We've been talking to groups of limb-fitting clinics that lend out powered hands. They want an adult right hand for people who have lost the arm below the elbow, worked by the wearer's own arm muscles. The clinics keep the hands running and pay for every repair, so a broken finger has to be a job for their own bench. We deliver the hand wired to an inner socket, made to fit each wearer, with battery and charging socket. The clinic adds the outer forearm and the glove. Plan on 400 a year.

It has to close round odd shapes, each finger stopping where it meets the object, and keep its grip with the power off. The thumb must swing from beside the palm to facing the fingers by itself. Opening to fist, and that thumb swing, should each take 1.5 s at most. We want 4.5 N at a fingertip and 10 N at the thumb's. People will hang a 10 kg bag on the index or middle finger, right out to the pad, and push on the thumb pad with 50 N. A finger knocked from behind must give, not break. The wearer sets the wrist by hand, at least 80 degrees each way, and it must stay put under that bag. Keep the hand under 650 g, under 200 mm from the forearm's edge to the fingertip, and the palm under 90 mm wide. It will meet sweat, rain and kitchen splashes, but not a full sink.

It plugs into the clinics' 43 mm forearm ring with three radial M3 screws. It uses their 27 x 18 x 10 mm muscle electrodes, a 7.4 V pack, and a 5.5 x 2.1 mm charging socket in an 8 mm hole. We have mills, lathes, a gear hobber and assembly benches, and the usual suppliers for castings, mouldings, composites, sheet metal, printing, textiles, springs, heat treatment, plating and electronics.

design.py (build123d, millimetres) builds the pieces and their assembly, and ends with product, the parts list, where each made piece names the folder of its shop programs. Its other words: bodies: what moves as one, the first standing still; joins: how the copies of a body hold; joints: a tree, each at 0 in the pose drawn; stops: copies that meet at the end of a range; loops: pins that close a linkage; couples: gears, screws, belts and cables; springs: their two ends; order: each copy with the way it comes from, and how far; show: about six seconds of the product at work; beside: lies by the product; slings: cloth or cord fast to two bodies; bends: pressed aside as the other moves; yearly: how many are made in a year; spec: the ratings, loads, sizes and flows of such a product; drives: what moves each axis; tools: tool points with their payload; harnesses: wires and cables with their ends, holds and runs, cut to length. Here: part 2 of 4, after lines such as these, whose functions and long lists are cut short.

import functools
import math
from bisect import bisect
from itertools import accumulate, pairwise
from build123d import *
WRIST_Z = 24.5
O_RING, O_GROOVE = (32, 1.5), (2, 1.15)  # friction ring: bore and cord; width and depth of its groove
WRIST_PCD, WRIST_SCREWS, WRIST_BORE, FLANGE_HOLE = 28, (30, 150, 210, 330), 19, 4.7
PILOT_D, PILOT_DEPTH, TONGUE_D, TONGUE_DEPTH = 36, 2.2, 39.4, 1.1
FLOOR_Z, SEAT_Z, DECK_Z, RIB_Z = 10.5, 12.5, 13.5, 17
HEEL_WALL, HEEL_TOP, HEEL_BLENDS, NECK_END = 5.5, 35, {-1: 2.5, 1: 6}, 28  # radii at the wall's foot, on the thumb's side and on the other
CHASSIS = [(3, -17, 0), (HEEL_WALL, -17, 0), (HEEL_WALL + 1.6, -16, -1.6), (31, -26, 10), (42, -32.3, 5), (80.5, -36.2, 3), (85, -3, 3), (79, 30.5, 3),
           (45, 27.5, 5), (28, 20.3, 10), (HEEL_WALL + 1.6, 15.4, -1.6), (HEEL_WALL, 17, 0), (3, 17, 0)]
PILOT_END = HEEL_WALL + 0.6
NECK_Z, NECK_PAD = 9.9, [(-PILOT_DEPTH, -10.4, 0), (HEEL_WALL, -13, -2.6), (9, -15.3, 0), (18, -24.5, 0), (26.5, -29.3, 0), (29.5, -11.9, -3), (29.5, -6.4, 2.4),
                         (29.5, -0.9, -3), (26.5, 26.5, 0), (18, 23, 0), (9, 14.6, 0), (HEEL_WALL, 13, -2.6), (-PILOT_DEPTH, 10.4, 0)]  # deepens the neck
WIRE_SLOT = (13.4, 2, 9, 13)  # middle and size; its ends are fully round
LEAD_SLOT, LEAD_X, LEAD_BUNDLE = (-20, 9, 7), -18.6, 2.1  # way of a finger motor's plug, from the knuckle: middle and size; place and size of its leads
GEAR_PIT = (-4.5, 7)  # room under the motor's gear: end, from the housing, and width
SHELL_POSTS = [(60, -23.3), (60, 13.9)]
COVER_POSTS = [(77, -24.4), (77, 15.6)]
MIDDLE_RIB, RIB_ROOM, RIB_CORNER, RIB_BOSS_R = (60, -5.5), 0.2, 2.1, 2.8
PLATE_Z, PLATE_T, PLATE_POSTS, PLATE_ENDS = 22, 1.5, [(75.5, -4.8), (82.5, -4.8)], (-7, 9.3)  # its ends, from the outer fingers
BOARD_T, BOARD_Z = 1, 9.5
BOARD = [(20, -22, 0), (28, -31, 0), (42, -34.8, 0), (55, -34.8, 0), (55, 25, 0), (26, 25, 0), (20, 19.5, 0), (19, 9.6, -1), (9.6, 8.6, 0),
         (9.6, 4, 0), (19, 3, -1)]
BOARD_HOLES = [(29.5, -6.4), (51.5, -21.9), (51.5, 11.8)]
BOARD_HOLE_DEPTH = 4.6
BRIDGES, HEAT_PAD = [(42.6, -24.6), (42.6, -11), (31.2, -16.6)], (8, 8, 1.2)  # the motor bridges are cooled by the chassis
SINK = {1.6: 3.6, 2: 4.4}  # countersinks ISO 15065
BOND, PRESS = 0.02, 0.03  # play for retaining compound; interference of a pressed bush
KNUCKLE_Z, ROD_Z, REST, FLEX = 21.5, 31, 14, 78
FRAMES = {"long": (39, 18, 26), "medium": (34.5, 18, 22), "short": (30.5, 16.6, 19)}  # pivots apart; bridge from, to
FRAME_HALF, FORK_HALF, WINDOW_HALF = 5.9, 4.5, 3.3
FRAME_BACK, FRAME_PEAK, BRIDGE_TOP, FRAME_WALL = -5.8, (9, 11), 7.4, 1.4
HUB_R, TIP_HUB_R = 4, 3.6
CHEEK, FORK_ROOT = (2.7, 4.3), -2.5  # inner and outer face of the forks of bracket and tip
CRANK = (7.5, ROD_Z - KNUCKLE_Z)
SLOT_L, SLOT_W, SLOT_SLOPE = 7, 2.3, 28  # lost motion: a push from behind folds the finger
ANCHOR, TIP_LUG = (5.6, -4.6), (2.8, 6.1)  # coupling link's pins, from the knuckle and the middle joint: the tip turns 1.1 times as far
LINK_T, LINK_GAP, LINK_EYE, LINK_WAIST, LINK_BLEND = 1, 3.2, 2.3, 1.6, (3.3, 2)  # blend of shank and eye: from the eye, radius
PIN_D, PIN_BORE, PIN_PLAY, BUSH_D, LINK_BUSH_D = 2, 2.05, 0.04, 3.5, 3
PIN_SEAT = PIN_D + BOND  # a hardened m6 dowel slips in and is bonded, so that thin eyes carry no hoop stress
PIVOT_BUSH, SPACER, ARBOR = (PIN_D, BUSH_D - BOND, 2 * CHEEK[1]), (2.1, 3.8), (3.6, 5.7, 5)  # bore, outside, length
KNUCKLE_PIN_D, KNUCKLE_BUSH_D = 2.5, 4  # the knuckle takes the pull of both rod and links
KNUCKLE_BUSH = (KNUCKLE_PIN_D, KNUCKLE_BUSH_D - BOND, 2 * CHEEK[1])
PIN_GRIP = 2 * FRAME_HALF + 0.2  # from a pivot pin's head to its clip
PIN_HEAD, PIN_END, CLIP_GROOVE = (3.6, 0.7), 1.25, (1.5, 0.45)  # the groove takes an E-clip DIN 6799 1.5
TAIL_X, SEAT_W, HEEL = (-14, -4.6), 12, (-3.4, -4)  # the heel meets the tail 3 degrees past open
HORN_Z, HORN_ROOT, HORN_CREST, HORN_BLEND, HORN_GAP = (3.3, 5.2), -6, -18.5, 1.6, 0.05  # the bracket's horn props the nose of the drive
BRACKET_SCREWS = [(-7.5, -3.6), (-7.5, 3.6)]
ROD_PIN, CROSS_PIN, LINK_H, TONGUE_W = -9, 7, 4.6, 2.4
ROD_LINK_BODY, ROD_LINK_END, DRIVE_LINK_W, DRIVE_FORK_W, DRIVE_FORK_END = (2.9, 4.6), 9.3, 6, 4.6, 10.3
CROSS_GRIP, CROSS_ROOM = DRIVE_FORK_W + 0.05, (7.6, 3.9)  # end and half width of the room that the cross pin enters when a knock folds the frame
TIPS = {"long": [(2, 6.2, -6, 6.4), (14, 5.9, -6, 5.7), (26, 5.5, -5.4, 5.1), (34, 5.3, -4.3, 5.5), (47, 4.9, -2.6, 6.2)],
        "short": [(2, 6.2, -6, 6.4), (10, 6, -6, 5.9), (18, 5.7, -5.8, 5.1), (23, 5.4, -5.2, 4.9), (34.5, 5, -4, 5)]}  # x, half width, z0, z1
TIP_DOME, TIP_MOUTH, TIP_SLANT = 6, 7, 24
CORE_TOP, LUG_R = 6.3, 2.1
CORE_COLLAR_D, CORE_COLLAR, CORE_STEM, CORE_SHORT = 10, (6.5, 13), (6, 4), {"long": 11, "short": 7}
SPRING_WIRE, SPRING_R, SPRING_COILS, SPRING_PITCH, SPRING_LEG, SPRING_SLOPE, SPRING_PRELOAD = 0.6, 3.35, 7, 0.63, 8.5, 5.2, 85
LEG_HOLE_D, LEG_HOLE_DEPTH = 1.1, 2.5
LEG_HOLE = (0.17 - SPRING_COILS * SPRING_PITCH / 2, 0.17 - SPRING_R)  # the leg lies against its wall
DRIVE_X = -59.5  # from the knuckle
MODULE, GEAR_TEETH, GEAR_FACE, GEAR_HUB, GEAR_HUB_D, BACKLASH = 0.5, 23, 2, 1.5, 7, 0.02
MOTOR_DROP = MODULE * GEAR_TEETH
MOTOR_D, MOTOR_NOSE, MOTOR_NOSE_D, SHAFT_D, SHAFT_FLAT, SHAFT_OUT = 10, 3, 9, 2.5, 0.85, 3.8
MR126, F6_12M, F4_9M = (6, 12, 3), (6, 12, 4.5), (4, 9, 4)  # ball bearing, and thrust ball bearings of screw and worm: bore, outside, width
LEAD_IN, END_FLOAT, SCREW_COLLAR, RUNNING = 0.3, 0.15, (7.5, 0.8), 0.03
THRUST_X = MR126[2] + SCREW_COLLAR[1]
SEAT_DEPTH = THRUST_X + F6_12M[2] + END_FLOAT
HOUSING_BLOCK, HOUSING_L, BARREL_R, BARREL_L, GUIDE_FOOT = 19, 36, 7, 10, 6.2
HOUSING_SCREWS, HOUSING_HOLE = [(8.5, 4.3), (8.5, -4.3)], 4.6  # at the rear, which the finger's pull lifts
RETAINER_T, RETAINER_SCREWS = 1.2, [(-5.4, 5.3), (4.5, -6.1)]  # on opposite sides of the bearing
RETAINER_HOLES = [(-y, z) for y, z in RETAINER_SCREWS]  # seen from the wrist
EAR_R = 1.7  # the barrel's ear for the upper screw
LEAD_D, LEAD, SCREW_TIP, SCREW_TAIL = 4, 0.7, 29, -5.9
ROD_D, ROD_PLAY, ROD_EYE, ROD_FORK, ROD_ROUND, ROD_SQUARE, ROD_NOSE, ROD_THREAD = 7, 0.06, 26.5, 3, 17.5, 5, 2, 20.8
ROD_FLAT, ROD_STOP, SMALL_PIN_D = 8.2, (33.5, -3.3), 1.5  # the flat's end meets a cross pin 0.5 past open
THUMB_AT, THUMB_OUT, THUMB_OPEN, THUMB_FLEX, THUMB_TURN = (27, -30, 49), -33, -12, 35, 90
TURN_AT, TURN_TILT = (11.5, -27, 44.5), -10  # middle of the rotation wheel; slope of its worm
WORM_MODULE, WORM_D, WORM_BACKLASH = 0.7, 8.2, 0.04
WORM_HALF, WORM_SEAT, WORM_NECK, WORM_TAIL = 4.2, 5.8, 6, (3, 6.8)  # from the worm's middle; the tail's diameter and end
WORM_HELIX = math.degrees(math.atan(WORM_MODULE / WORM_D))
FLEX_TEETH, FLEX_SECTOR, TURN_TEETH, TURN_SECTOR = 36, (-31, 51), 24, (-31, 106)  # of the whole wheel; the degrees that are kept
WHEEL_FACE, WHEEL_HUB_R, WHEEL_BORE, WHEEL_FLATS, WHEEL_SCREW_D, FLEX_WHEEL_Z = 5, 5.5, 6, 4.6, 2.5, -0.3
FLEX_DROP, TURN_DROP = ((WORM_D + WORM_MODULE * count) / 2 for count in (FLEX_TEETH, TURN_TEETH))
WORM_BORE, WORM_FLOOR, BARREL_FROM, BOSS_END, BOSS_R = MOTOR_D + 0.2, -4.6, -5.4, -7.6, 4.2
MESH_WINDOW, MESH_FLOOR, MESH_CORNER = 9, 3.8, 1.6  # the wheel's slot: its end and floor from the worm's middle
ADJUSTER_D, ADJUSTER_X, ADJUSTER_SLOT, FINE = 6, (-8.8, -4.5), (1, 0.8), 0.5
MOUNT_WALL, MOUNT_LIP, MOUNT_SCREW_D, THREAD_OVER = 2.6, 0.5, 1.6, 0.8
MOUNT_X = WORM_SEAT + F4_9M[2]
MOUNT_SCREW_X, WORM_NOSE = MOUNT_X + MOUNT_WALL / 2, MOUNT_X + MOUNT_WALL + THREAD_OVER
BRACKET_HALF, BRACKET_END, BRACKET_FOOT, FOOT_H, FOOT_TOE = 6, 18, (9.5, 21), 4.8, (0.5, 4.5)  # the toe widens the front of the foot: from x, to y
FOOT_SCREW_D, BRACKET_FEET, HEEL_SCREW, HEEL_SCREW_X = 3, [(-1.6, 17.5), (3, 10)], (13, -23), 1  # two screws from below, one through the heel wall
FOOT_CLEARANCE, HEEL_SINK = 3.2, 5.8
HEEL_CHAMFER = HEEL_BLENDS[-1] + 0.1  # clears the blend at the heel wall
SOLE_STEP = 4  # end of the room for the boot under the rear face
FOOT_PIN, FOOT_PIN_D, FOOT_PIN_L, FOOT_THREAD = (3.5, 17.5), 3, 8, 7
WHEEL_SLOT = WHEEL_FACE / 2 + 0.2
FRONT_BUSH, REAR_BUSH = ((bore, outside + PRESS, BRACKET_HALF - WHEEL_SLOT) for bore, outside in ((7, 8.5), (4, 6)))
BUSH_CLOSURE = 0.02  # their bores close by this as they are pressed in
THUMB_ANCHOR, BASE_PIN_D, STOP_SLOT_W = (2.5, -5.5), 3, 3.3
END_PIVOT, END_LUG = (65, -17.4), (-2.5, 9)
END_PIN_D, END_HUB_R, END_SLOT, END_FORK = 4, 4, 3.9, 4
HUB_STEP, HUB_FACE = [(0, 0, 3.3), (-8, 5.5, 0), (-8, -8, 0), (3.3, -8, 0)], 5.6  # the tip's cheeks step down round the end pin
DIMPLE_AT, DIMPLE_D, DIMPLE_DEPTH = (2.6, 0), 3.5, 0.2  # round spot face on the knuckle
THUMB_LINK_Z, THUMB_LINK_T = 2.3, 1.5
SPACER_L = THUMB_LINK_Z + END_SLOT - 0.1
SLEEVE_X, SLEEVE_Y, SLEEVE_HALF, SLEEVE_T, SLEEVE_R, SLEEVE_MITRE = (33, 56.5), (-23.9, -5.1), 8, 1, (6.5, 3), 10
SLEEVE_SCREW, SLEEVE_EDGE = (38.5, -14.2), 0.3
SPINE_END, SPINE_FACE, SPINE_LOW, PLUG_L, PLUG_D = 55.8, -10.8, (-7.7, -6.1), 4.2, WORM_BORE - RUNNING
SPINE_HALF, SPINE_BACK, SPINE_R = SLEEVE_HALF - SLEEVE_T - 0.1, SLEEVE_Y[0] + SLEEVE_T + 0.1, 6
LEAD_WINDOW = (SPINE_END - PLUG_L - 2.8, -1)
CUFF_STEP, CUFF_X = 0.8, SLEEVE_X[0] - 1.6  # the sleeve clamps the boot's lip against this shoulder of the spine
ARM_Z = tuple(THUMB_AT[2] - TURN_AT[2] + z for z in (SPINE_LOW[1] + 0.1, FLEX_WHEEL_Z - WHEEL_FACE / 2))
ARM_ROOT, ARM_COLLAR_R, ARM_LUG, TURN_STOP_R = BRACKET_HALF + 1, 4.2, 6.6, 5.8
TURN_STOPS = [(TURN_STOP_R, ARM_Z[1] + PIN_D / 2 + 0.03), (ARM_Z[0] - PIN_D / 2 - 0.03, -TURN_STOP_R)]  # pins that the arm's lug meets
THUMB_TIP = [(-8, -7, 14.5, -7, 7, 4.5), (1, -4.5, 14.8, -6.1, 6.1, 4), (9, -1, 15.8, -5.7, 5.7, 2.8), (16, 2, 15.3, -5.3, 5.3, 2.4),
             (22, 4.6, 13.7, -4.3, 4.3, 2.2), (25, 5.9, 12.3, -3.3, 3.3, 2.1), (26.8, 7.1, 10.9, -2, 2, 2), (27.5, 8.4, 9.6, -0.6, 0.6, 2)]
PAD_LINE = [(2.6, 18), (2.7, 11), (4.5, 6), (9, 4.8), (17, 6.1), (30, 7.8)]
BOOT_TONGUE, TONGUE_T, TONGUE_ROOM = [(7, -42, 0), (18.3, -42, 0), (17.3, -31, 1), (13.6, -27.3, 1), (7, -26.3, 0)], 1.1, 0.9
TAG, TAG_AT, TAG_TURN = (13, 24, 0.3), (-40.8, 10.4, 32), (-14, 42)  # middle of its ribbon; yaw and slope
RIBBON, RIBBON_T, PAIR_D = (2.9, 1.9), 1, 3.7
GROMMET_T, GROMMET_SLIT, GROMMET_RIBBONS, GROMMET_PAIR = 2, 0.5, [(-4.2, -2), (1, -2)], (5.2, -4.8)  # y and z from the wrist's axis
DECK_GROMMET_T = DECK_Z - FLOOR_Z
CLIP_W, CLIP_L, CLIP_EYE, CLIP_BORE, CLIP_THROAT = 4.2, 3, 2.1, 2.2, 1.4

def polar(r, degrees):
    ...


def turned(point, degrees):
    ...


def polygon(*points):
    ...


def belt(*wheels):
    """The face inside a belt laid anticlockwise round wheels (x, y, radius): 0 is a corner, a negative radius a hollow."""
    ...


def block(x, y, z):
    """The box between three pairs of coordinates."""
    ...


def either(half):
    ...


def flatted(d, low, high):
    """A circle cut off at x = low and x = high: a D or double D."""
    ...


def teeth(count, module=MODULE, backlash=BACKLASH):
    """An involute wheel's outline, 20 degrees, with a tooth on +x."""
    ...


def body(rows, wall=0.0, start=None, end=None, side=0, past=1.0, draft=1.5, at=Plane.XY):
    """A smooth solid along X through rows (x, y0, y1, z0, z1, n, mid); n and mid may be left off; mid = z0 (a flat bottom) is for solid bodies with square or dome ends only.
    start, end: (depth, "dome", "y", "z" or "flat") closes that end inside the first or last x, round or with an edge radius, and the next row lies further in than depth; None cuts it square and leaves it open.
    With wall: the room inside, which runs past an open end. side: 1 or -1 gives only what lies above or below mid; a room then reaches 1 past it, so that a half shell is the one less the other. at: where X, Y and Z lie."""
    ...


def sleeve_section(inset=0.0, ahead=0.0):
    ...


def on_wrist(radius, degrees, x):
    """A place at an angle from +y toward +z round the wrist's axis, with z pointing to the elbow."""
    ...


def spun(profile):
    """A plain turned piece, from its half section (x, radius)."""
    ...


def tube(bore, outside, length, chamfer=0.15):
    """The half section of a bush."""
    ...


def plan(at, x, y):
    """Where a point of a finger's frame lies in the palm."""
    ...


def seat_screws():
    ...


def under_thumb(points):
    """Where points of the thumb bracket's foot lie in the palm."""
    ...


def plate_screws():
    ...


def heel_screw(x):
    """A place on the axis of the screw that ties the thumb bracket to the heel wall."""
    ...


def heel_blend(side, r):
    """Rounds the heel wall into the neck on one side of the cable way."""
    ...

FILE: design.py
def make_chassis():
    """The neck carries all five digits: 98 N on the middle finger's frame gives 200 MPa at its sharpest notch."""
    blends = [heel_blend(side, r) for side, r in HEEL_BLENDS.items()]
    with BuildPart() as piece:
        extrude(Pos(0, 0, FLOOR_Z) * belt(*CHASSIS), RIB_Z - FLOOR_Z)
        add(block((NECK_END, 100), (-50, 50), (DECK_Z, 20)), mode=Mode.SUBTRACT)
        for at in [*DRIVES, DRIVES[0] * Pos(0, -SEAT_W / 2), DRIVES[3] * Pos(0, 0.65 * SEAT_W)]:  # bays of the drives in the thick neck; the outer two are open at the side
            with BuildSketch(Plane(at).offset(DECK_Z - ROD_Z)):
                with Locations((GEAR_PIT[0], 0)):
                    RectangleRounded(HOUSING_L, SEAT_W + 2 * RIB_ROOM, RIB_CORNER, align=(Align.MIN, Align.CENTER))
            extrude(amount=RIB_Z - DECK_Z, mode=Mode.SUBTRACT)
        with BuildSketch(Plane.XY.offset(DECK_Z)):  # ribs between the drives, and posts for the covers
            for post, front in zip(SHELL_POSTS + [MIDDLE_RIB], COVER_POSTS + PLATE_POSTS[:1]):
                add(belt((*front, 1.8), (*(1.7 * p - 0.7 * f for p, f in zip(post, front)), 1.8)))
            for near, far in zip(DRIVES, DRIVES[1:]):  # they run on between the housings into the neck
                side, front = SEAT_W / 2 + RIB_ROOM, HOUSING_BLOCK + 6
                add(polygon(plan(near, 0, side), plan(near, front, side), plan(far, front, -side), plan(far, 0, -side)))
            with Locations(*SHELL_POSTS):
                Circle(RIB_BOSS_R)
        extrude(amount=RIB_Z - DECK_Z)
        extrude(Pos(0, 0, DECK_Z) * belt(*[(*p, 2.2) for p in PLATE_POSTS]), PLATE_Z - DECK_Z)
        add(block((-5, HEEL_WALL), (-30, 30), (0, 40)), mode=Mode.SUBTRACT)
        add(blends)
        extrude(Pos(0, 0, NECK_Z) * belt(*NECK_PAD), FLOOR_Z - NECK_Z)
        with BuildSketch(Plane.YZ.offset(-PILOT_DEPTH)):  # heel wall: pilots in the wrist flange
            with Locations((0, WRIST_Z)):
                Circle(PILOT_D / 2 - 0.03)
            with Locations((0, (FLOOR_Z + HEEL_TOP) / 2)):
                Rectangle(PILOT_D, HEEL_TOP - FLOOR_Z, mode=Mode.INTERSECT)
            SlotCenterPoint((0, HEEL_TOP), (0, WRIST_Z), WRIST_BORE, mode=Mode.SUBTRACT)
        extrude(amount=PILOT_DEPTH + HEEL_WALL)
        with BuildSketch(Plane.YZ):  # the pilot runs out into the neck's lower corners
            with Locations((0, WRIST_Z)):
                Rectangle(2 * PILOT_D, 2 * (WRIST_Z - FLOOR_Z))
                Circle(PILOT_D / 2 - 0.03, mode=Mode.SUBTRACT)
        extrude(amount=PILOT_END, mode=Mode.SUBTRACT)
        for at in KNUCKLES:
            with BuildSketch(Plane(at).offset(SEAT_Z - KNUCKLE_Z)):  # seats of housing and bracket; a finger slides out to the front
                for x0, x1 in ((DRIVE_X, DRIVE_X + HOUSING_BLOCK), (TAIL_X[0], 10)):
                    with Locations(((x0 + x1) / 2, 0)):
                        Rectangle(x1 - x0 + 0.1, SEAT_W - 2)
                        with GridLocations(0, SEAT_W - 2.1, 1, 2):
                            SlotCenterToCenter(x1 - x0 + 0.1, 2.2)
                with Locations((DRIVE_X, 0)):
                    RectangleRounded(-2 * GEAR_PIT[0], GEAR_PIT[1], RIB_CORNER)
            extrude(amount=DECK_Z - SEAT_Z, mode=Mode.SUBTRACT)
            with BuildSketch(Plane(at)):  # the motor's plug passes here
                with Locations((LEAD_SLOT[0], 0)):
                    SlotOverall(*LEAD_SLOT[1:])
            extrude(amount=FLOOR_Z - KNUCKLE_Z, mode=Mode.SUBTRACT)
        with BuildSketch(Plane.XY.offset(NECK_Z)):
            with Locations(WIRE_SLOT[:2]):
                SlotOverall(WIRE_SLOT[3], WIRE_SLOT[2], 90)
        extrude(amount=10, mode=Mode.SUBTRACT)
        with Locations(*[(*p, BOARD_Z) for p in BOARD_HOLES]):
            Cylinder(2.2, FLOOR_Z - BOARD_Z, align=(Align.CENTER, Align.CENTER, Align.MIN))
            Hole(1, BOARD_HOLE_DEPTH)
        with Locations(*COVER_POSTS):
            Hole(1)
        with Locations(*[(*p, PLATE_Z) for p in PLATE_POSTS]):
            Hole(1, 5)
        with Locations(*SHELL_POSTS):
            Hole(1.1)
        with Locations(*under_thumb([FOOT_PIN])):
            Hole((FOOT_PIN_D + BOND) / 2)
        with Locations(*under_thumb(BRACKET_FEET)):
            Hole(FOOT_CLEARANCE / 2)
        with Locations(heel_screw(-PILOT_DEPTH)):
            CounterBoreHole(FOOT_CLEARANCE / 2, HEEL_SINK / 2, PILOT_DEPTH + HEEL_SCREW_X, PILOT_DEPTH + HEEL_WALL)
        with Locations(*[Pos(*p, FLOOR_Z) * DOWN for p in seat_screws()]):
            CounterSinkHole(1.1, 2.24, 8, 90)
        with Locations(*[WRIST * on_wrist(WRIST_PCD / 2, a, 0) for a in WRIST_SCREWS]):
            Hole(1, FLANGE_HOLE)
    return piece.part


def make_knuckle_plate():
    """Ties the outer brackets to the chassis's post, and holds the inner two down; unscrewed and lifted to the rods, it lets a finger slide out."""
    (x, y), r = PLATE_POSTS[1], 1
    fore, aft, side, near, far = TAIL_X[1] - r - 0.2, TAIL_X[0] + r + 0.5, SEAT_W / 2 - r, PLATE_ENDS[0] + r, PLATE_ENDS[1] - r
    index, middle, ring, little = KNUCKLES
    with BuildPart() as piece:
        with BuildSketch():
            corners = (index, aft, near), (index, fore, near), (middle, fore - 0.3, side), (little, fore, far), (little, aft, far)
            add(belt(*[(*plan(at, u, v), r) for at, u, v in corners], (*plan(middle, aft, side), 0)))
            add(belt((*PLATE_POSTS[0], 3), (x, y, 3)))
        extrude(amount=PLATE_T)
        with Locations(*[(*p, PLATE_T) for p in plate_screws()]):
            CounterSinkHole(1.1, SINK[2] / 2, None, 90)
    return piece.part


def make_control_board():
    with BuildPart() as piece:
        extrude(belt(*[(x, -y, r) for x, y, r in BOARD[::-1]]), BOARD_T)
        with Locations(*[(x, -y) for x, y in BOARD_HOLES]):
            Hole(1.1)
    return piece.part


# ---------------------------------------------------------------- fingers: x along, y across, z to the palm side

def across(*points):
    """Places for cross holes at points (x, z)."""
    return [Pos(x, 0, z) * ACROSS for x, z in points]


def make_knuckle_bracket():
    """Its horn takes the rod's pull straight back to the drive housing, so that this pull does not bend the deck."""
    anchor, nose, top = turned(ANCHOR, REST), DRIVE_X + HOUSING_L + HORN_GAP, PLATE_Z - KNUCKLE_Z
    with BuildPart() as piece:
        extrude(Plane.XZ * belt((TAIL_X[1], top, 0), (TAIL_X[1], anchor[1] - 1.6, 0), (*anchor, 2.6), (0, 0, 3.4)), CHEEK[1], both=True)
        add(block(TAIL_X, either(SEAT_W / 2), (SEAT_Z - KNUCKLE_Z, top)))
        extrude(Plane.XZ * belt((TAIL_X[0], HORN_ROOT, 0), (TAIL_X[0], top, 0), (TAIL_X[0] - 0.3, top + HORN_BLEND, -HORN_BLEND), (HORN_CREST, HORN_Z[1], 0),
                                (nose, HORN_Z[1], 0), (nose, HORN_Z[0], 0)), CHEEK[1], both=True)
        add(block((FORK_ROOT, 10), either(CHEEK[0]), (-10, 10)), mode=Mode.SUBTRACT)
        with Locations(*across((0, 0))):
            Hole(KNUCKLE_BUSH_D / 2)
        with Locations(*across(anchor)):
            Hole(PIN_SEAT / 2)
        with Locations(*BRACKET_SCREWS):
            Hole(1)
    return piece.part


def frame_section(x, top, half, r):
    side = FRAME_HALF
    return Plane.YZ.offset(x) * belt((side - 3, FRAME_BACK + 3, 3), (side - 5, 1, 5), (half - r, top - r, r),
                                     (r - half, top - r, r), (5 - side, 1, 5), (3 - side, FRAME_BACK + 3, 3))


def frame_outside(size):
    length, _, bridge_end = FRAMES[size]
    x, peak = FRAME_PEAK
    with BuildPart() as piece:
        loft([frame_section(-7, peak, 4.8, 1), frame_section(x, peak, 4.8, 1), frame_section(bridge_end - 1, BRIDGE_TOP, 5.6, 3.6),
              frame_section(length + 5, BRIDGE_TOP, 5.6, 3.6)], ruled=True)
        extrude(Plane.XZ * belt((0, 0, HUB_R), (*turned(HEEL, -REST), 1), (7, -10.2, -6), (15, -7, 0), (length - 8, -7, 0), (length, 0, TIP_HUB_R),
                                (length - 3, 9.8, -6), (bridge_end - 0.6, BRIDGE_TOP + 0.5, 0), (bridge_end - 0.6, 13, 0), (x + 0.6, 13, 0), (1.6, 7.2, -2.8)),
                10, both=True, mode=Mode.INTERSECT)
    return piece.part


def frame_hollow(size, reach=12):
    """Tunnel, forks and the drive link's window: what two slides form from the ends."""
    length, bridge_start, bridge_end = FRAMES[size]
    floor, roof = FRAME_BACK + FRAME_WALL, BRIDGE_TOP - FRAME_WALL
    with BuildPart() as room:
        extrude(Plane.YZ.offset(-reach) * belt((FORK_HALF - 1.6, floor + 1.6, 1.6), (FORK_HALF - 3, roof - 3, 3), (3 - FORK_HALF, roof - 3, 3),
                                               (1.6 - FORK_HALF, floor + 1.6, 1.6)), length + 2 * reach)
        add(block((-reach, 13), either(FORK_HALF), (-9, 0)))
        add(block((-reach, 4), either(FORK_HALF), (0, 5.5)))
        add(block((-reach, bridge_start), either(WINDOW_HALF), (0, 14)))
        add(block((-reach, CROSS_ROOM[0]), either(CROSS_ROOM[1]), (0, 14)))
        add(block((length - 6, length + reach), either(FORK_HALF), (-9, 0)))
        with BuildSketch():
            with Locations((bridge_end + 0.4, 0)):
                RectangleRounded(length + reach - bridge_end + 4, 2 * FORK_HALF, 4, align=(Align.MIN, Align.CENTER))
        extrude(amount=9)
    return room.part


def frame_slot():
    with BuildSketch(Plane.XZ) as slot:
        with Locations(Pos(*turned(CRANK, -REST)) * Rot(0, 0, -SLOT_SLOPE) * Pos(SLOT_L / 2, 0)):
            SlotCenterToCenter(SLOT_L, SLOT_W)
    return slot.sketch


def finger_frame(size, reamed=True):
    outside, hollow, slot = frame_outside(size), frame_hollow(size), frame_slot()
    with BuildPart() as piece:
        add(outside)
        add(hollow, mode=Mode.SUBTRACT)
        extrude(slot, 10, both=True, mode=Mode.SUBTRACT)
        if reamed:
            with Locations(*across((0, 0))):
                Hole(KNUCKLE_PIN_D / 2)
            with Locations(*across((FRAMES[size][0], 0))):
                Hole(PIN_D / 2)
    return piece.part


def make_long_frame():
    return finger_frame("long")


def make_medium_frame():
    return finger_frame("medium")


def make_short_frame():
    return finger_frame("short")


def link_line(size):
    """Length and slope of the coupling link."""
    dx, dz = FRAMES[size][0] + TIP_LUG[0] - ANCHOR[0], TIP_LUG[1] - ANCHOR[1]
    return math.hypot(dx, dz), math.degrees(math.atan2(dz, dx))


def coupling_link(size):
    """Hard-rolled strip, with its shank on the line of pull: 98 N on the finger's pad asks 850 N of the pair, 270 MPa."""
    (x, r), length = LINK_BLEND, link_line(size)[0]
    neck = LINK_WAIST / 2 + r
    with BuildPart() as piece:
        extrude(belt((0, 0, LINK_EYE), (x, -neck, -r), (length - x, -neck, -r), (length, 0, LINK_EYE), (length - x, neck, -r), (x, neck, -r)), LINK_T)
        with Locations((0, 0), (length, 0)):
            Hole(LINK_BUSH_D / 2)
    return piece.part


def make_long_link():
    return coupling_link("long")


def make_medium_link():
    return coupling_link("medium")


def make_short_link():
    return coupling_link("short")


def link_bush_profile():
    seat, half = (LINK_BUSH_D + PRESS) / 2, LINK_GAP / 2 + LINK_T
    end = [(half, PIN_BORE / 2), (half, seat - 0.1), (half - 0.1, seat), (LINK_GAP / 2, seat), (LINK_GAP / 2, 1.9)]
    return end + [(-x, r) for x, r in end[::-1]]


def make_link_bush():
    return spun(link_bush_profile())


def make_pivot_bush():
    return spun(tube(*PIVOT_BUSH))


def make_knuckle_bush():
    return spun(tube(*KNUCKLE_BUSH))


def clevis_pin_profile(grip, d=PIN_D):
    """A headed slip pin, grooved for its clip."""
    r, head, root = (d - PIN_PLAY) / 2, PIN_HEAD[0] / 2, CLIP_GROOVE[0] / 2
    back, land, end = -PIN_HEAD[1], grip + CLIP_GROOVE[1], grip + PIN_END
    return [(back, 0), (end, 0), (end, r - 0.2), (end - 0.2, r), (land, r), (land, root), (grip, root), (grip, r), (0, r), (0, head), (back, head)]


def make_pivot_pin():
    return spun(clevis_pin_profile(PIN_GRIP))


def make_knuckle_pivot():
    return spun(clevis_pin_profile(PIN_GRIP, KNUCKLE_PIN_D))


def make_cross_pin():
    """Couples a finger to its drive; it is slipped in by hand, and drawn to change the finger."""
    return spun(clevis_pin_profile(CROSS_GRIP))


def core_profile(size):
    """Collar and stem of a tip core; the skin keys into the groove."""
    (x0, x1), (root, end), tip = CORE_COLLAR, CORE_STEM, TIPS[size][-1][0] - CORE_SHORT[size]
    return [(x0, 0), (tip, 0), (tip, end / 2 - 0.7), (tip - 0.7, end / 2), (x1 + 4, root / 2), (x1 + 2, root / 2), (x1 + 2, root / 2 - 0.4),
            (x1, root / 2 - 0.4), (x1, CORE_COLLAR_D / 2 - 1), (x1 - 3, CORE_COLLAR_D / 2), (x0, CORE_COLLAR_D / 2)]


def tip_core(size):
    x0 = CORE_COLLAR[0]
    with BuildPart() as piece:
        revolve(polygon(*core_profile(size)), Axis.X)
        extrude(Plane.XZ * belt((0, 0, TIP_HUB_R - 0.3), (x0, -2.4, 0), (x0, CORE_TOP, 0), (*TIP_LUG, LUG_R)), CHEEK[1], both=True)
        add(block((-5, x0), either(CHEEK[0]), (-10, 10)), mode=Mode.SUBTRACT)
        with Locations(*across((0, 0))):
            Hole(BUSH_D / 2)
        with Locations(*across(TIP_LUG)):
            Hole(PIN_SEAT / 2)
        with Locations(Pos(x0, *LEG_HOLE) * BACKWARD):  # takes the spring's leg
            Hole(LEG_HOLE_D / 2, LEG_HOLE_DEPTH)
    return piece.part


def make_long_core():
    return tip_core("long")


def make_short_core():
    return tip_core("short")


def tip_outside(size):
    with BuildPart() as piece:
        add(body([(x, -half, half, z0, z1, 2.2) for x, half, z0, z1 in TIPS[size]], end=(TIP_DOME, "dome"), draft=0))
        split(bisect_by=Plane(Pos(TIP_MOUTH, 0, 0) * Rot(0, 90 + TIP_SLANT, 0)))
        split(bisect_by=Plane.YZ.offset(CORE_COLLAR[0] + 0.3))
    return piece.part


def tip_skin(size):
    outside = tip_outside(size)
    with BuildPart() as piece:
        add(outside)
        revolve(polygon(*core_profile(size)), Axis.X, mode=Mode.SUBTRACT)
    return piece.part


def make_long_skin():
    return tip_skin("long")


def make_short_skin():
    return tip_skin("short")


def make_return_spring():
    """Opens the finger against its weight, and keeps the slot pin at its end."""
    half, wire = SPRING_COILS * SPRING_PITCH / 2, SPRING_WIRE / 2
    with BuildPart() as piece:
        with BuildSketch():
            with Locations((SPRING_R, 0)):
                Rectangle(SPRING_WIRE + 0.02, 2 * half + SPRING_WIRE + 0.02)
        revolve(axis=Axis.Y)
        with Locations(Pos(0, -half, -SPRING_R) * ALONG, Rot(0, -SPRING_SLOPE, 0) * Pos(0, half, -SPRING_R) * BACKWARD):
            Cylinder(wire, SPRING_LEG, align=(Align.CENTER, Align.CENTER, Align.MIN))
    return piece.part


def make_arbor_bush():
    """Rides on the pivot bush and centres the spring's coils."""
    return spun(tube(*ARBOR))


def make_rod_link():
    """Swings in the push rod's fork; its other tongue is pinned in the drive link, and its shoulders keep the two in line."""
    r = LINK_H / 2
    with BuildPart() as piece:
        extrude(Plane.XZ * belt((0, 0, r), (ROD_LINK_END, -r, 0), (ROD_LINK_END, r, 0)), TONGUE_W / 2, both=True)
        add(block(ROD_LINK_BODY, either(ROD_SQUARE / 2), either(r)))
        with Locations(*across((0, 0))):
            Hole(PIN_BORE / 2)
        with Locations(*across((CROSS_PIN, 0))):
            Hole(PIN_D / 2)
    return piece.part


def make_drive_link():
    r, eye, start = LINK_H / 2, CRANK[0] - ROD_PIN, ROD_LINK_BODY[1] + 0.03
    with BuildPart() as piece:
        extrude(Plane.XZ * belt((DRIVE_FORK_END, r, 0), (DRIVE_FORK_END, -r, 0), (eye, 0, r)), DRIVE_LINK_W / 2, both=True)
        add(block((start, DRIVE_FORK_END), either(DRIVE_FORK_W / 2), either(r)))
        add(block((0, DRIVE_FORK_END), either(TONGUE_W / 2 + 0.05), either(LINK_H)), mode=Mode.SUBTRACT)
        with Locations(*across((CROSS_PIN, 0))):
            Hole(PIN_D / 2)
        with Locations(*across((eye, 0))):
            Hole(PIN_SEAT / 2)
    return piece.part


# ---------------------------------------------------------------- finger drive

def make_drive_housing():
    half, foot, guide = SEAT_W / 2, SEAT_Z - ROD_Z, ROD_D / 2 + 1
    with BuildPart() as piece:
        extrude(Plane.YZ * belt((-half, foot, 0), (half, foot, 0), (half + 4.5, -5, -4.5), (0, 0, BARREL_R), (*RETAINER_SCREWS[0], EAR_R),
                                (0, 0, BARREL_R), (-half - 4.5, -5, -4.5)), BARREL_L)
        extrude(Plane.YZ * belt((-half, foot, 0), (half, foot, 0), (half, -MOTOR_DROP, 0), (0, 0, guide), (-half, -MOTOR_DROP, 0)), HOUSING_BLOCK)
        extrude(Plane.YZ * belt((-guide, -GUIDE_FOOT, 0), (guide, -GUIDE_FOOT, 0), (0, 0, guide)), HOUSING_L)
        with Locations(BACKWARD):
            CounterBoreHole(ROD_D / 2, MR126[1] / 2, SEAT_DEPTH)
            CounterSinkHole(MR126[1] / 2, MR126[1] / 2 + LEAD_IN, 1, 90)
        with Locations(Pos(HOUSING_L, 0, 0) * ALONG):
            CounterSinkHole(ROD_D / 2, ROD_D / 2 + LEAD_IN, 1, 90)
        with Locations(*across(ROD_STOP)):
            Hole(SMALL_PIN_D / 2)
        with Locations(Pos(HOUSING_BLOCK, 0, -MOTOR_DROP) * ALONG):
            CounterBoreHole(MOTOR_NOSE_D / 2, MOTOR_D / 2 + 0.1, HOUSING_BLOCK - MOTOR_NOSE)
        with Locations(*[Pos(0, y, z) * BACKWARD for y, z in RETAINER_SCREWS]):
            Hole(0.8, 4.5)
        with Locations(*[(x, y, foot) for x, y in HOUSING_SCREWS]):
            Hole(1, HOUSING_HOLE)
    return piece.part


def make_retainer():
    with BuildPart() as piece:
        extrude(belt((0, 0, BARREL_R), (*RETAINER_HOLES[0], 2.3), (0, 0, BARREL_R), (*RETAINER_HOLES[1], 2.3)), RETAINER_T)
        Hole(MR126[1] / 2 - 0.6)
        with Locations(*[(*p, RETAINER_T) for p in RETAINER_HOLES]):
            CounterSinkHole(0.9, SINK[1.6] / 2, None, 90)
    return piece.part


def lead_screw_profile():
    """The collar lies between the ball bearing and the thrust bearing, which takes the finger's pull."""
    r, tail, collar, relief = LEAD_D / 2, SHAFT_D / 2, SCREW_COLLAR[0] / 2, THRUST_X + 2.5
    root, front, rear = r - 0.45, F6_12M[0] / 2, MR126[0] / 2
    return [(SCREW_TAIL, 0), (SCREW_TIP, 0), (SCREW_TIP, r - 0.5), (SCREW_TIP - 0.5, r), (relief + 1.5, r), (relief + 1.5, root), (relief, root), (relief, front),
            (THRUST_X, front), (THRUST_X, collar), (MR126[2], collar), (MR126[2], rear), (0.1 + LEAD_IN, rear), (0.1, rear - LEAD_IN), (0.1, tail),
            (SCREW_TAIL + 0.3, tail), (SCREW_TAIL, tail - 0.3)]


def make_lead_screw():
    with BuildPart() as piece:
        revolve(polygon(*lead_screw_profile()), Axis.X)
        add(block((SCREW_TAIL, 0.1), either(2), (SHAFT_FLAT, 2)), mode=Mode.SUBTRACT)
    return piece.part


def gear_bore():
    return flatted(SHAFT_D + 0.03, -SHAFT_D, SHAFT_FLAT + 0.015)


def make_spur_gear():
    with BuildPart() as piece:
        Cylinder(GEAR_HUB_D / 2, GEAR_HUB, align=(Align.CENTER, Align.CENTER, Align.MIN))
        extrude(Pos(0, 0, GEAR_HUB) * teeth(GEAR_TEETH), GEAR_FACE)
        extrude(gear_bore(), 10, both=True, mode=Mode.SUBTRACT)
    return piece.part


def make_push_rod():
    """The lead screw's nut; its square fork shows at the knuckle, and its flat keeps it from turning."""
    r, half = (ROD_D - ROD_PLAY) / 2, ROD_SQUARE / 2
    with BuildPart() as piece:
        extrude(Plane.XZ * belt((0, half, 0), (0, -half, 0), *[(ROD_EYE + half - ROD_NOSE, z, ROD_NOSE) for z in either(half - ROD_NOSE)]), half, both=True)
        add(block((0, ROD_FLAT), either(ROD_D), either(ROD_D)))
        add(block((0, ROD_ROUND), either(ROD_D), (-half, ROD_D)))
        revolve(polygon((0, LEAD_D / 2), (ROD_THREAD + 1.1, LEAD_D / 2), (ROD_THREAD + 1.1, 0), (35, 0), (35, r), (0.3, r), (0, r - 0.3)), Axis.X, mode=Mode.INTERSECT)
        add(block((ROD_EYE - ROD_FORK, 35), either(TONGUE_W / 2 + 0.05), either(ROD_D)), mode=Mode.SUBTRACT)
        with Locations(*across((ROD_EYE, 0))):
            Hole(PIN_SEAT / 2)
    return piece.part


# ---------------------------------------------------------------- thumb

def worm_profile():
    """The tail runs in the adjuster and the nose in the motor mount; the neck bears on the thrust bearing."""
    nose, tail, tip, end = (F4_9M[0] - RUNNING) / 2, (WORM_TAIL[0] - RUNNING) / 2, WORM_D / 2 + WORM_MODULE, WORM_NOSE - 0.3
    return [(end, 0), (end, nose - LEAD_IN), (end - LEAD_IN, nose), (WORM_SEAT, nose), (WORM_SEAT, WORM_NECK / 2), (WORM_HALF, WORM_NECK / 2), (WORM_HALF, tip),
            (-WORM_HALF, tip), (-WORM_HALF, tail), (LEAD_IN - WORM_TAIL[1], tail), (-WORM_TAIL[1], tail - LEAD_IN), (-WORM_TAIL[1], 0)]


def worm_gap(radius):
    """Half the width of the worm's groove."""
    return math.pi * WORM_MODULE / 4 + WORM_BACKLASH / 2 + (radius - WORM_D / 2) * math.tan(math.radians(20))


def worm_socket():
    return flatted(SHAFT_D + 0.04, -SHAFT_D, SHAFT_FLAT + 0.02)


def make_worm():
    lead, root, over = math.pi * WORM_MODULE, WORM_D / 2 - 1.25 * WORM_MODULE, WORM_D / 2 + WORM_MODULE + 0.1
    groove = Plane.XZ * polygon((root, -worm_gap(root)), (over, -worm_gap(over)), (over, worm_gap(over)), (root, worm_gap(root)))
    turn = Solid.sweep(groove, Edge.make_helix(lead, lead, WORM_D / 2), is_frenet=True)
    with BuildPart() as piece:
        revolve(polygon(*worm_profile()), Axis.X)
        for k in range(-3, 3):
            add(Pos(k * lead, 0, 0) * BACKWARD * Pos(0, 0, -lead) * turn, mode=Mode.SUBTRACT)
        extrude(Pos(WORM_NOSE, 0, 0) * BACKWARD * worm_socket(), SHAFT_OUT + 0.3, mode=Mode.SUBTRACT)
        with Locations(Pos(WORM_NOSE - SHAFT_OUT - 0.3, 0, (SHAFT_FLAT - SHAFT_D / 2) / 2) * BACKWARD):  # point of the pilot drill
            Cone((SHAFT_D / 2 + SHAFT_FLAT) / 2, 0, 0.6, align=(Align.CENTER, Align.CENTER, Align.MIN), mode=Mode.SUBTRACT)
    return piece.part


def mount_profile():
    r, start, end, floor = PLUG_D / 2, MOUNT_X - MOUNT_LIP, WORM_NOSE + MOTOR_NOSE, MOUNT_X + MOUNT_WALL
    return [(end, r), (start + 0.2, r), (start, r - 0.2), (start, F4_9M[1] / 2 + 0.05), (MOUNT_X, F4_9M[1] / 2 + 0.05), (MOUNT_X, F4_9M[0] / 2),
            (floor, F4_9M[0] / 2), (floor, MOTOR_NOSE_D / 2), (end, MOTOR_NOSE_D / 2)]

def make_motor_mount():
    """Screwed onto the motor on the bench; it carries the worm's nose and thrust bearing, and two screws hold it in the bore."""
    with BuildPart() as piece:
        revolve(polygon(*mount_profile()), Axis.X)
        with Locations(*across((MOUNT_SCREW_X, 0))):
            Hole(MOUNT_SCREW_D / 2)
    return piece.part


def adjuster_profile():
    (x0, x1), r, bore = ADJUSTER_X, ADJUSTER_D / 2, WORM_TAIL[0] / 2
    return [(x0, 0), (-WORM_TAIL[1], 0), (-WORM_TAIL[1], bore), (x1, bore), (x1, r - LEAD_IN), (x1 - LEAD_IN, r), (x0, r)]


def make_worm_adjuster():
    """The worm's tail bearing, M6 x 0.5: screwed in until it touches, backed off 30 degrees and locked with adhesive."""
    with BuildPart() as piece:
        revolve(polygon(*adjuster_profile()), Axis.X)
        add(block((ADJUSTER_X[0], ADJUSTER_X[0] + ADJUSTER_SLOT[1]), either(ADJUSTER_D), either(ADJUSTER_SLOT[0] / 2)), mode=Mode.SUBTRACT)
    return piece.part


def wheel_seat():
    return flatted(WHEEL_BORE, *either(WHEEL_FLATS / 2))


def sector(count, ends):
    """What is kept of a worm wheel: the hub, and the teeth between two angles; the larger is hollowed to pass a stop pin."""
    tip, hollow = WORM_MODULE * (count / 2 + 1), [(*polar(WHEEL_HUB_R + 2.5, ends[0] - 26), -2)] * (count == FLEX_TEETH)
    return belt((0, 0, WHEEL_HUB_R), *hollow, (*polar(tip, ends[0]), 0), *[(*polar(tip + 5, a), 0) for a in (ends[0] + 15, sum(ends) / 2, ends[1] - 15)],
                (*polar(tip, ends[1]), 0))


def worm_wheel(count, ends):
    """Hobbed straight through, and case-hardened for the 1750 to 2200 MPa of its point contact, instead of throated in bronze"""
    half = WHEEL_FACE / 2
    twist = math.degrees(WHEEL_FACE * math.tan(math.radians(WORM_HELIX)) / (WORM_MODULE * count / 2))
    with BuildPart() as piece:
        add(Solid.extrude_linear_with_rotation(Pos(0, 0, -half) * Rot(0, 0, -twist / 2) * teeth(count, WORM_MODULE, WORM_BACKLASH), (0, 0, -half), (0, 0, WHEEL_FACE), twist))
        extrude(sector(count, ends), WHEEL_FACE, both=True, mode=Mode.INTERSECT)
    return piece.part


def make_flexion_wheel():
    """Sits on the turntable's post; the anchor pin through both carries its torque."""
    blank = worm_wheel(FLEX_TEETH, FLEX_SECTOR)
    with BuildPart() as piece:
        add(blank)
        Hole(WHEEL_BORE / 2)
        with Locations(turned(THUMB_ANCHOR, 90)):
            Hole((BASE_PIN_D + BOND) / 2)
    return piece.part


def make_rotation_wheel():
    """Slides onto the turntable's two flats; a set screw takes up the play."""
    blank = worm_wheel(TURN_TEETH, TURN_SECTOR)
    with BuildPart() as piece:
        add(blank)
        extrude(wheel_seat(), WHEEL_FACE, both=True, mode=Mode.SUBTRACT)
        with Locations(Pos(-WHEEL_HUB_R, 0, 0) * BACKWARD):
            Hole(WHEEL_SCREW_D / 2, WHEEL_HUB_R)
    return piece.part


def worm_room(end, across):
    """The bore for worm, mount and motor, the adjuster's thread, and the wheel's slot; z points to the wheel."""
    with BuildPart() as room:
        revolve(polygon((-15, 0), (end, 0), (end, WORM_BORE / 2 + LEAD_IN), (end - LEAD_IN, WORM_BORE / 2), (WORM_FLOOR, WORM_BORE / 2), (WORM_FLOOR, ADJUSTER_D / 2),
                        (-15, ADJUSTER_D / 2)), Axis.X)
        with BuildSketch(Plane.XY.offset(MESH_FLOOR)):
            with Locations((MESH_WINDOW, sum(across) / 2)):
                RectangleRounded(30, across[1] - across[0], MESH_CORNER, align=(Align.MAX, Align.CENTER))
        extrude(amount=20)
    return room.part


def mount_screws(half):
    """Heads of the two screws of a motor mount, on the sides of its housing."""
    return [Rot(turn, 0, 0) * Pos(MOUNT_SCREW_X, 0, half) for turn in (90, -90)]


def make_thumb_bracket():
    """Carries the turntable in two bushes, its worm and its stop pins. A dowel locates it, and it is screwed to both neck and heel wall; the origin is the middle of the rotation wheel."""
    half, room = BRACKET_HALF, worm_room(BRACKET_END, either(WHEEL_SLOT))
    at = lambda t, up, r=0: (*turned((t, up - TURN_DROP), TURN_TILT), r)
    foot, sole = RIB_Z - TURN_AT[2], WRIST_Z + TONGUE_ROOM - TURN_AT[2]
    heel = (BARREL_FROM - sole * math.sin(math.radians(TURN_TILT))) / math.cos(math.radians(TURN_TILT))
    outline = [(0, 0, 5.6), at(BARREL_FROM, half), (heel, sole, 0), (1.5, sole, 0), (BRACKET_FOOT[0] - MESH_CORNER, sole - 1 - MESH_CORNER, -MESH_CORNER),
               (BRACKET_FOOT[0], foot, 0), (BRACKET_FOOT[1], foot, 0), (BRACKET_FOOT[1], foot + FOOT_H, 0), at(BRACKET_END, -half), at(BRACKET_END, half),
               at(MESH_WINDOW, half + MESH_CORNER, -MESH_CORNER)]
    with BuildPart() as piece:
        extrude(Plane.YZ * belt(*outline), half, both=True)
        extrude(Plane.YZ.offset(WHEEL_SLOT) * belt(*outline, (*TURN_STOPS[0], 2.2)), half - WHEEL_SLOT)
        add(block((FOOT_TOE[0], half), (FOOT_TOE[1], BRACKET_FOOT[0]), (foot, sole)))
        add(TURN_WORM * block((BOSS_END, 0), either(BOSS_R), either(BOSS_R)))
        extrude(TURN_WORM * (Plane.XZ.offset(-half) * belt((2 * BOSS_END, -BOSS_R - 3.2, 3.2), (SOLE_STEP - 3.2, -BOSS_R - 3.2, 3.2))), half - BOSS_R, mode=Mode.SUBTRACT)
        extrude(Plane.XZ * polygon((-half, foot), (HEEL_CHAMFER - half, foot), (-half, foot + HEEL_CHAMFER)), BRACKET_FOOT[1], both=True, mode=Mode.SUBTRACT)
        add(TURN_WORM * room, mode=Mode.SUBTRACT)
        with Locations(*[TURN_WORM * at for at in mount_screws(half)]):
            CounterSinkHole(0.9, SINK[MOUNT_SCREW_D] / 2, 3, 90)
        for side, bush in ((1, FRONT_BUSH), (-1, REAR_BUSH)):
            with Locations(Pos(side * half, 0, 0) * ALONG):
                Hole((bush[1] - PRESS) / 2, half)
        with Locations(*[Pos(half, *p) * ALONG for p in TURN_STOPS]):
            Hole(PIN_SEAT / 2, half - WHEEL_SLOT + 0.5)
        with Locations(*[(x, y, foot) for x, y in BRACKET_FEET]):
            Hole(FOOT_SCREW_D / 2, FOOT_THREAD)
        with Locations(Pos(-half, *HEEL_SCREW) * BACKWARD):
            Hole(FOOT_SCREW_D / 2, FOOT_THREAD)
        with Locations((*FOOT_PIN, foot)):
            Hole(FOOT_PIN_D / 2, FOOT_THREAD)
    return piece.part


def make_front_bush():
    return spun(tube(*FRONT_BUSH))


def make_rear_bush():
    return spun(tube(*REAR_BUSH))


def turntable_profile():
    half, face = BRACKET_HALF, WHEEL_FACE / 2  # groove for an E-clip DIN 6799 3.2
    front, seat, rear = ((d - RUNNING) / 2 for d in (FRONT_BUSH[0] - BUSH_CLOSURE, WHEEL_BORE, REAR_BUSH[0] - BUSH_CLOSURE))
    return [(-half - 1.4, 0), (ARM_ROOT, 0), (ARM_ROOT, ARM_COLLAR_R), (half + 0.05, ARM_COLLAR_R), (half + 0.05, front), (face + 0.2, front), (face, front - 0.2), (face, seat),
            (0.6 - face, seat), (-0.1 - face, rear), (-half, rear), (-half, 1.6), (-half - 0.65, 1.6), (-half - 0.65, rear), (-half - 1.1, rear), (-half - 1.4, rear - LEAD_IN)]


def arm_holes():
    """The thumb's pivot and the anchor pin, on the turntable."""
    return [plan(TURN.inverse() * THUMB, *p) for p in ((0, 0), THUMB_ANCHOR)]


def make_turntable():
    """The rotation shaft with its arm, whose post carries the flexion wheel and the thumb's pivot, and whose lug ends the rotation."""
    post, anchor = arm_holes()
    with BuildPart() as piece:
        revolve(polygon(*turntable_profile()), Axis.X)
        for side in (0, 180):
            add(Rot(side, 0, 0) * block((-3, WHEEL_FACE / 2), either(4), ((WHEEL_FLATS - RUNNING) / 2, 4)), mode=Mode.SUBTRACT)
        extrude(Pos(0, 0, ARM_Z[0]) * belt((ARM_ROOT, ARM_LUG, 0), (ARM_ROOT, -ARM_COLLAR_R - 0.3, 0), (*anchor, 3.3), (*post, 4.8), (ARM_ROOT + 2, ARM_LUG - 1, 1)),
                ARM_Z[1] - ARM_Z[0])
        with Locations((*post, ARM_Z[1])):
            Cylinder((WHEEL_BORE - RUNNING) / 2, END_SLOT - 0.1 + WHEEL_FACE / 2 - FLEX_WHEEL_Z, align=(Align.CENTER, Align.CENTER, Align.MIN))
            Hole((BASE_PIN_D + 0.05) / 2)
        with Locations(anchor):
            Hole((BASE_PIN_D + BOND) / 2)
    return piece.part


def spine_section(more=0.0):
    top, back, r = SPINE_HALF + more, SPINE_BACK - more, SPINE_R
    return belt((back + r, r - top, r), (SPINE_FACE, -top, 0), (SPINE_FACE, top, 0), (back + r, top - r, r))


def make_thumb_frame():
    """The thumb's spine: worm and motor lie in its bore, its cheeks straddle the fixed wheel, and their slots end the flexion on the anchor pin."""
    top, room = SPINE_HALF + CUFF_STEP, worm_room(SPINE_END, either(WHEEL_SLOT - FLEX_WHEEL_Z))
    short = math.degrees((STOP_SLOT_W - BASE_PIN_D - 0.06) / 2 / math.hypot(*THUMB_ANCHOR))
    with BuildPart() as piece:
        extrude(Plane.YZ.offset(BARREL_FROM) * spine_section(CUFF_STEP), CUFF_X - BARREL_FROM)
        extrude(Plane.YZ.offset(CUFF_X) * spine_section(), SPINE_END - CUFF_X)
        add(FLEX_WORM * Solid.make_cylinder(BOSS_R, -BOSS_END, Plane.YZ.offset(BOSS_END)))
        cheek = belt((0, 0, 3.8), (-4.8, -FLEX_DROP, 0), (12, -FLEX_DROP, 0), (12, SPINE_FACE, 0))
        for z0, z1 in (SPINE_LOW, (END_SLOT, top)):
            extrude(Pos(0, 0, z0) * cheek, z1 - z0)
        add(FLEX_WORM * room, mode=Mode.SUBTRACT)
        with BuildSketch():
            SlotArc(Edge.make_three_point_arc(*(turned(THUMB_ANCHOR, -a) for a in (THUMB_OPEN + short, 0, THUMB_FLEX - short))), STOP_SLOT_W)
        extrude(amount=10, both=True, mode=Mode.SUBTRACT)
        with BuildSketch(Plane.XZ.offset(-SPINE_FACE)):  # the motor's leads come out here
            with Locations(LEAD_WINDOW):
                RectangleRounded(5.6, 6, 1.6)
        extrude(amount=3.5, mode=Mode.SUBTRACT)
        Hole((BASE_PIN_D + BOND) / 2)
        with Locations(*[FLEX_WORM * at for at in mount_screws(top)]):
            CounterSinkHole(0.9, SINK[MOUNT_SCREW_D] / 2, 4, 90)
        with Locations((SPINE_END - PLUG_L / 2, -FLEX_DROP)):
            Hole(PIN_D / 2)
        with Locations((*SLEEVE_SCREW, SPINE_HALF)):
            Hole(0.8, 4)
    return piece.part


PLUG_PROFILE = [(-PLUG_L, 0), (0, 0), (0, PLUG_D / 2), (0.3 - PLUG_L, PLUG_D / 2), (-PLUG_L, PLUG_D / 2 - 0.3)]


def make_thumb_knuckle():
    """Plugs the spine's bore and carries the end joint; the origin is the spine's end."""
    x, y = END_PIVOT[0] - SPINE_END, END_PIVOT[1] + FLEX_DROP
    with BuildPart() as piece:
        revolve(polygon(*PLUG_PROFILE), Axis.X)
        extrude(belt((0, 2.8, 0), (0, -2.8, 0), (x, y, END_HUB_R - 0.4)), END_SLOT - 0.1, both=True)
        with Locations((x, y)):
            Hole((END_PIN_D + 0.05) / 2)
        with Locations((-PLUG_L / 2, 0)):
            Hole(PIN_D / 2)
        with Locations((*DIMPLE_AT, END_SLOT - 0.1)):
            Hole(DIMPLE_D / 2, DIMPLE_DEPTH)
    return piece.part


def make_thumb_sleeve():
    with BuildPart() as piece:
        extrude(Plane.YZ.offset(SLEEVE_X[0]) * (sleeve_section() - sleeve_section(SLEEVE_T)), 40)
        split(bisect_by=Plane((SLEEVE_X[1], sum(SLEEVE_Y) / 2, 0), z_dir=polar(-1, SLEEVE_MITRE)))
        fillet(piece.faces().sort_by(Axis.X)[-1].outer_wire().edges(), SLEEVE_EDGE)
        with Locations((*SLEEVE_SCREW, SLEEVE_HALF)):
            CounterSinkHole(0.9, SINK[1.6] / 2, 2, 90)
    return piece.part


def make_thumb_link():
    """Its end is a narrow strap, which passes the spine as the tip bends"""
    x, y = END_PIVOT[0] + END_LUG[0], END_PIVOT[1] + END_LUG[1]
    with BuildPart() as piece:
        extrude(belt((*THUMB_ANCHOR, 2.7), (27, -4.4, 5), (x - 3.4, -9.6, -1), (x, y - 0.5, 2.3), (29, -1.8, -5)), THUMB_LINK_T)
        with Locations(THUMB_ANCHOR):
            Hole((BASE_PIN_D + 0.05) / 2)
        with Locations((x, y)):
            Hole(PIN_D / 2)
    return piece.part


def make_thumb_spacer():
    return spun(tube(*SPACER, SPACER_L))


@functools.cache
def thumb_tip_body():
    return body(THUMB_TIP, draft=0)


def pad_side():
    """All that lies on the soft side of the thumb's tip."""
    line = Edge.make_spline([Vector(*p) for p in PAD_LINE])
    return Solid.extrude(Pos(0, 0, -15) * Face(Wire([line, *Wire.make_polygon([line @ 1, (PAD_LINE[-1][0], PAD_LINE[0][1], 0), line @ 0], False).edges()])), (0, 0, 30))


def pad_key():
    """A fin that the pad is moulded round."""
    return Solid.extrude(Pos(0, 0, -0.8) * belt((3, 5, 1), (17, 7.5, 2.5), (4, 10, 2)), (0, 0, 1.6))


def thumb_tip_outside():
    with BuildPart() as piece:
        add(thumb_tip_body())
        extrude(belt((0, 0, END_HUB_R), (4, -8, 0), (30, -8, 0), (30, 18, 0), (0.6, 18, 0), (-0.8, 13.4, -1.2), (*END_LUG, 2.9)), FRAME_HALF, both=True, mode=Mode.INTERSECT)
    return piece.part


def thumb_tip_fork(reach=12):
    return Solid.extrude(Pos(0, 0, -END_FORK) * belt((-reach, -12, 0), (4.2, -12, 0), (0, 0.5, 4.2), (0.8, 6.5, 0), (0.8, 22, 0), (-reach, 22, 0)), (0, 0, 2 * END_FORK))


def thumb_tip_casting():
    outside = thumb_tip_outside()
    with BuildPart() as piece:
        add(outside)
        add(pad_side(), mode=Mode.SUBTRACT)
        add(pad_key())
        add(thumb_tip_fork(), mode=Mode.SUBTRACT)
        for z in (HUB_FACE, -HUB_FACE - 1):
            extrude(Pos(0, 0, z) * belt(*HUB_STEP), 1, mode=Mode.SUBTRACT)
    return piece.part


def make_thumb_tip():
    casting = thumb_tip_casting()
    with BuildPart() as piece:
        add(casting)
        Hole((END_PIN_D + BOND) / 2)
        with Locations(END_LUG):
            Hole(PIN_D / 2)
    return piece.part


def make_thumb_pad():
    outside = thumb_tip_outside()
    with BuildPart() as piece:
        add(outside)
        add(pad_side(), mode=Mode.INTERSECT)
        add(pad_key(), mode=Mode.SUBTRACT)
    return piece.part


# ---------------------------------------------------------------- what holds the leads

def make_cable_tag():
    with BuildPart() as piece:
        with BuildSketch():
            RectangleRounded(*TAG[:2], 1.2, align=(Align.CENTER, Align.MIN))
        extrude(amount=TAG[2])
    return piece.part


def make_wrist_grommet():
    """Slit to the rim, so that a lead is changed with its plugs on."""
    with BuildPart() as piece:
        with BuildSketch():
            Circle(WRIST_BORE / 2 - 0.03)
            with Locations(*GROMMET_RIBBONS):
                SlotOverall(*RIBBON, mode=Mode.SUBTRACT)
            with Locations(GROMMET_PAIR):
                Circle(PAIR_D / 2, mode=Mode.SUBTRACT)
                Rectangle(WRIST_BORE, GROMMET_SLIT, -43, (Align.MIN, Align.CENTER), Mode.SUBTRACT)
            with Locations(*GROMMET_RIBBONS):
                Rectangle(WRIST_BORE, GROMMET_SLIT, -100, (Align.MIN, Align.CENTER), Mode.SUBTRACT)
        extrude(amount=GROMMET_T)
    return piece.part


def make_deck_grommet():
    """Closes the deck round a finger motor's leads; it is slit, and bedded in silicone sealant."""
    middle, long, wide = LEAD_SLOT
    with BuildPart() as piece:
        with BuildSketch():
            with Locations((middle - LEAD_X, 0)):
                SlotOverall(long - 2 * RUNNING, wide - 2 * RUNNING)
            Circle(LEAD_BUNDLE / 2, mode=Mode.SUBTRACT)
            Rectangle(wide, GROMMET_SLIT, align=(Align.MIN, Align.CENTER), mode=Mode.SUBTRACT)
        extrude(amount=DECK_GROMMET_T)
    return piece.part


def lead_clip(saddle=0.0):
    """Grips the thumb's leads along x; its foot is flat, or sits across a barrel of the saddle's radius."""
    half, foot = CLIP_W / 2, -0.4 * bool(saddle)
    with BuildPart() as piece:
        with BuildSketch(Plane.YZ):
            add(belt((-half, foot, 0), (half, foot, 0), (0, CLIP_EYE, half)))
            with Locations((0, CLIP_EYE)):
                Circle(CLIP_BORE / 2, mode=Mode.SUBTRACT)
                Rectangle(CLIP_THROAT, CLIP_W, align=(Align.CENTER, Align.MIN), mode=Mode.SUBTRACT)
        extrude(amount=CLIP_L / 2, both=True)
        if saddle:
            with Locations(Pos(0, 0, -saddle) * ACROSS):
                Cylinder(saddle, 2 * CLIP_W, mode=Mode.SUBTRACT)
    return piece.part


def make_spine_clip():
    return lead_clip()


def make_housing_clip():
    return lead_clip(BARREL_R)


# ---------------------------------------------------------------- bought parts

def upright(*profile):
    """A half section (radius, z) for turning about z."""
    return Plane.XZ * polygon(*profile)


def make_screw(d, length, head, high=0.0, key=0.0):
    """Countersunk if it has no head height; with a hexagon socket of size key, or else a cross recess."""
    r, tip, cone = d / 2, 0.12 * d, head / 2 if high or key else SINK[d] / 2
    sunk = [(r, r - cone), *[(head / 2, head / 2 - cone)] * (cone > head / 2), (head / 2, 0), (0, 0)]
    top = [(r, 0), (head / 2, 0), (head / 2, 0.8 * high), (0.42 * head, high), (0, high)] if high else sunk
    with BuildPart() as piece:
        revolve(upright((0, -length), (r - tip, -length), (r, tip - length), *top), Axis.Z)
        with BuildSketch(Plane.XY.offset(high)):
            if key:
                RegularPolygon(key / 2, 6, major_radius=False)
            else:
                Rectangle(0.9 * d, 0.2 * d)
                Rectangle(0.2 * d, 0.9 * d)
        extrude(amount=-0.4 * d, mode=Mode.SUBTRACT)
    return piece.part


def make_set_screw(d, length, key):
    r, tip = d / 2, 0.12 * d
    with BuildPart() as piece:
        revolve(upright((0, -length), (r - tip, -length), (r, tip - length), (r, 0), (0, 0)), Axis.Z)
        with BuildSketch():
            RegularPolygon(key / 2, 6, major_radius=False)
        extrude(amount=-0.4 * length, mode=Mode.SUBTRACT)
    return piece.part


def make_dowel(d, length):
    r, c = d / 2, 0.1 * d
    with BuildPart() as piece:
        revolve(upright((0, 0), (r - c, 0), (r, c), (r, length - c), (r - c, length), (0, length)), Axis.Z)
    return piece.part


def make_ring(bore, outside, z0, z1):
    with BuildPart() as piece:
        revolve(upright((bore / 2, z0), (outside / 2, z0), (outside / 2, z1), (bore / 2, z1)), Axis.Z)
    return piece.part


def make_spring_pin(d, length):
    return make_ring(0.6 * d, d, 0, length)


def make_friction_ring():
    with BuildPart() as piece:
        Torus(sum(O_RING) / 2, O_RING[1] / 2)
    return piece.part


def make_bearing(bore, outside, width):
    """Inner and outer ring; the balls and shields go with the outer."""
    inner, race = bore / 2 + 0.6, outside / 2 - 0.6
    with BuildPart() as outer:
        revolve(upright((race, 0), (outside / 2, 0), (outside / 2, width), (race, width), (race, width - 0.2), (inner + 0.02, width - 0.2),
                        (inner + 0.02, 0.2), (race, 0.2)), Axis.Z)
    return make_ring(bore, 2 * inner, 0, width), outer.part


def make_thrust_bearing(bore, outside, width):
    """Shaft washer and housing washer; the caged balls go with the second."""
    washer = 0.3 * width
    with BuildPart() as fixed:
        revolve(upright((bore / 2 + 0.1, washer + 0.02), (outside / 2 - 0.3, washer + 0.02), (outside / 2 - 0.3, width - washer), (outside / 2, width - washer),
                        (outside / 2, width), (bore / 2 + 0.1, width)), Axis.Z)
    return make_ring(bore, outside - 0.2, 0, washer), fixed.part


def make_heat_pad():
    with BuildPart() as piece:
        Box(*HEAT_PAD, align=(Align.CENTER, Align.CENTER, Align.MIN))
    return piece.part


def make_clip(groove, outside, thick):
    with BuildPart() as piece:
        with BuildSketch():
            Circle(outside / 2)
            Circle(groove / 2, mode=Mode.SUBTRACT)
            Rectangle(outside, 0.85 * groove, align=(Align.MIN, Align.CENTER), mode=Mode.SUBTRACT)
        extrude(amount=thick)
    return piece.part


def make_nut():
    with BuildPart() as piece:
        with BuildSketch():
            RegularPolygon(2.5, 6, major_radius=False)
            Circle(SHAFT_D / 2, mode=Mode.SUBTRACT)
        extrude(amount=2)
    return piece.part
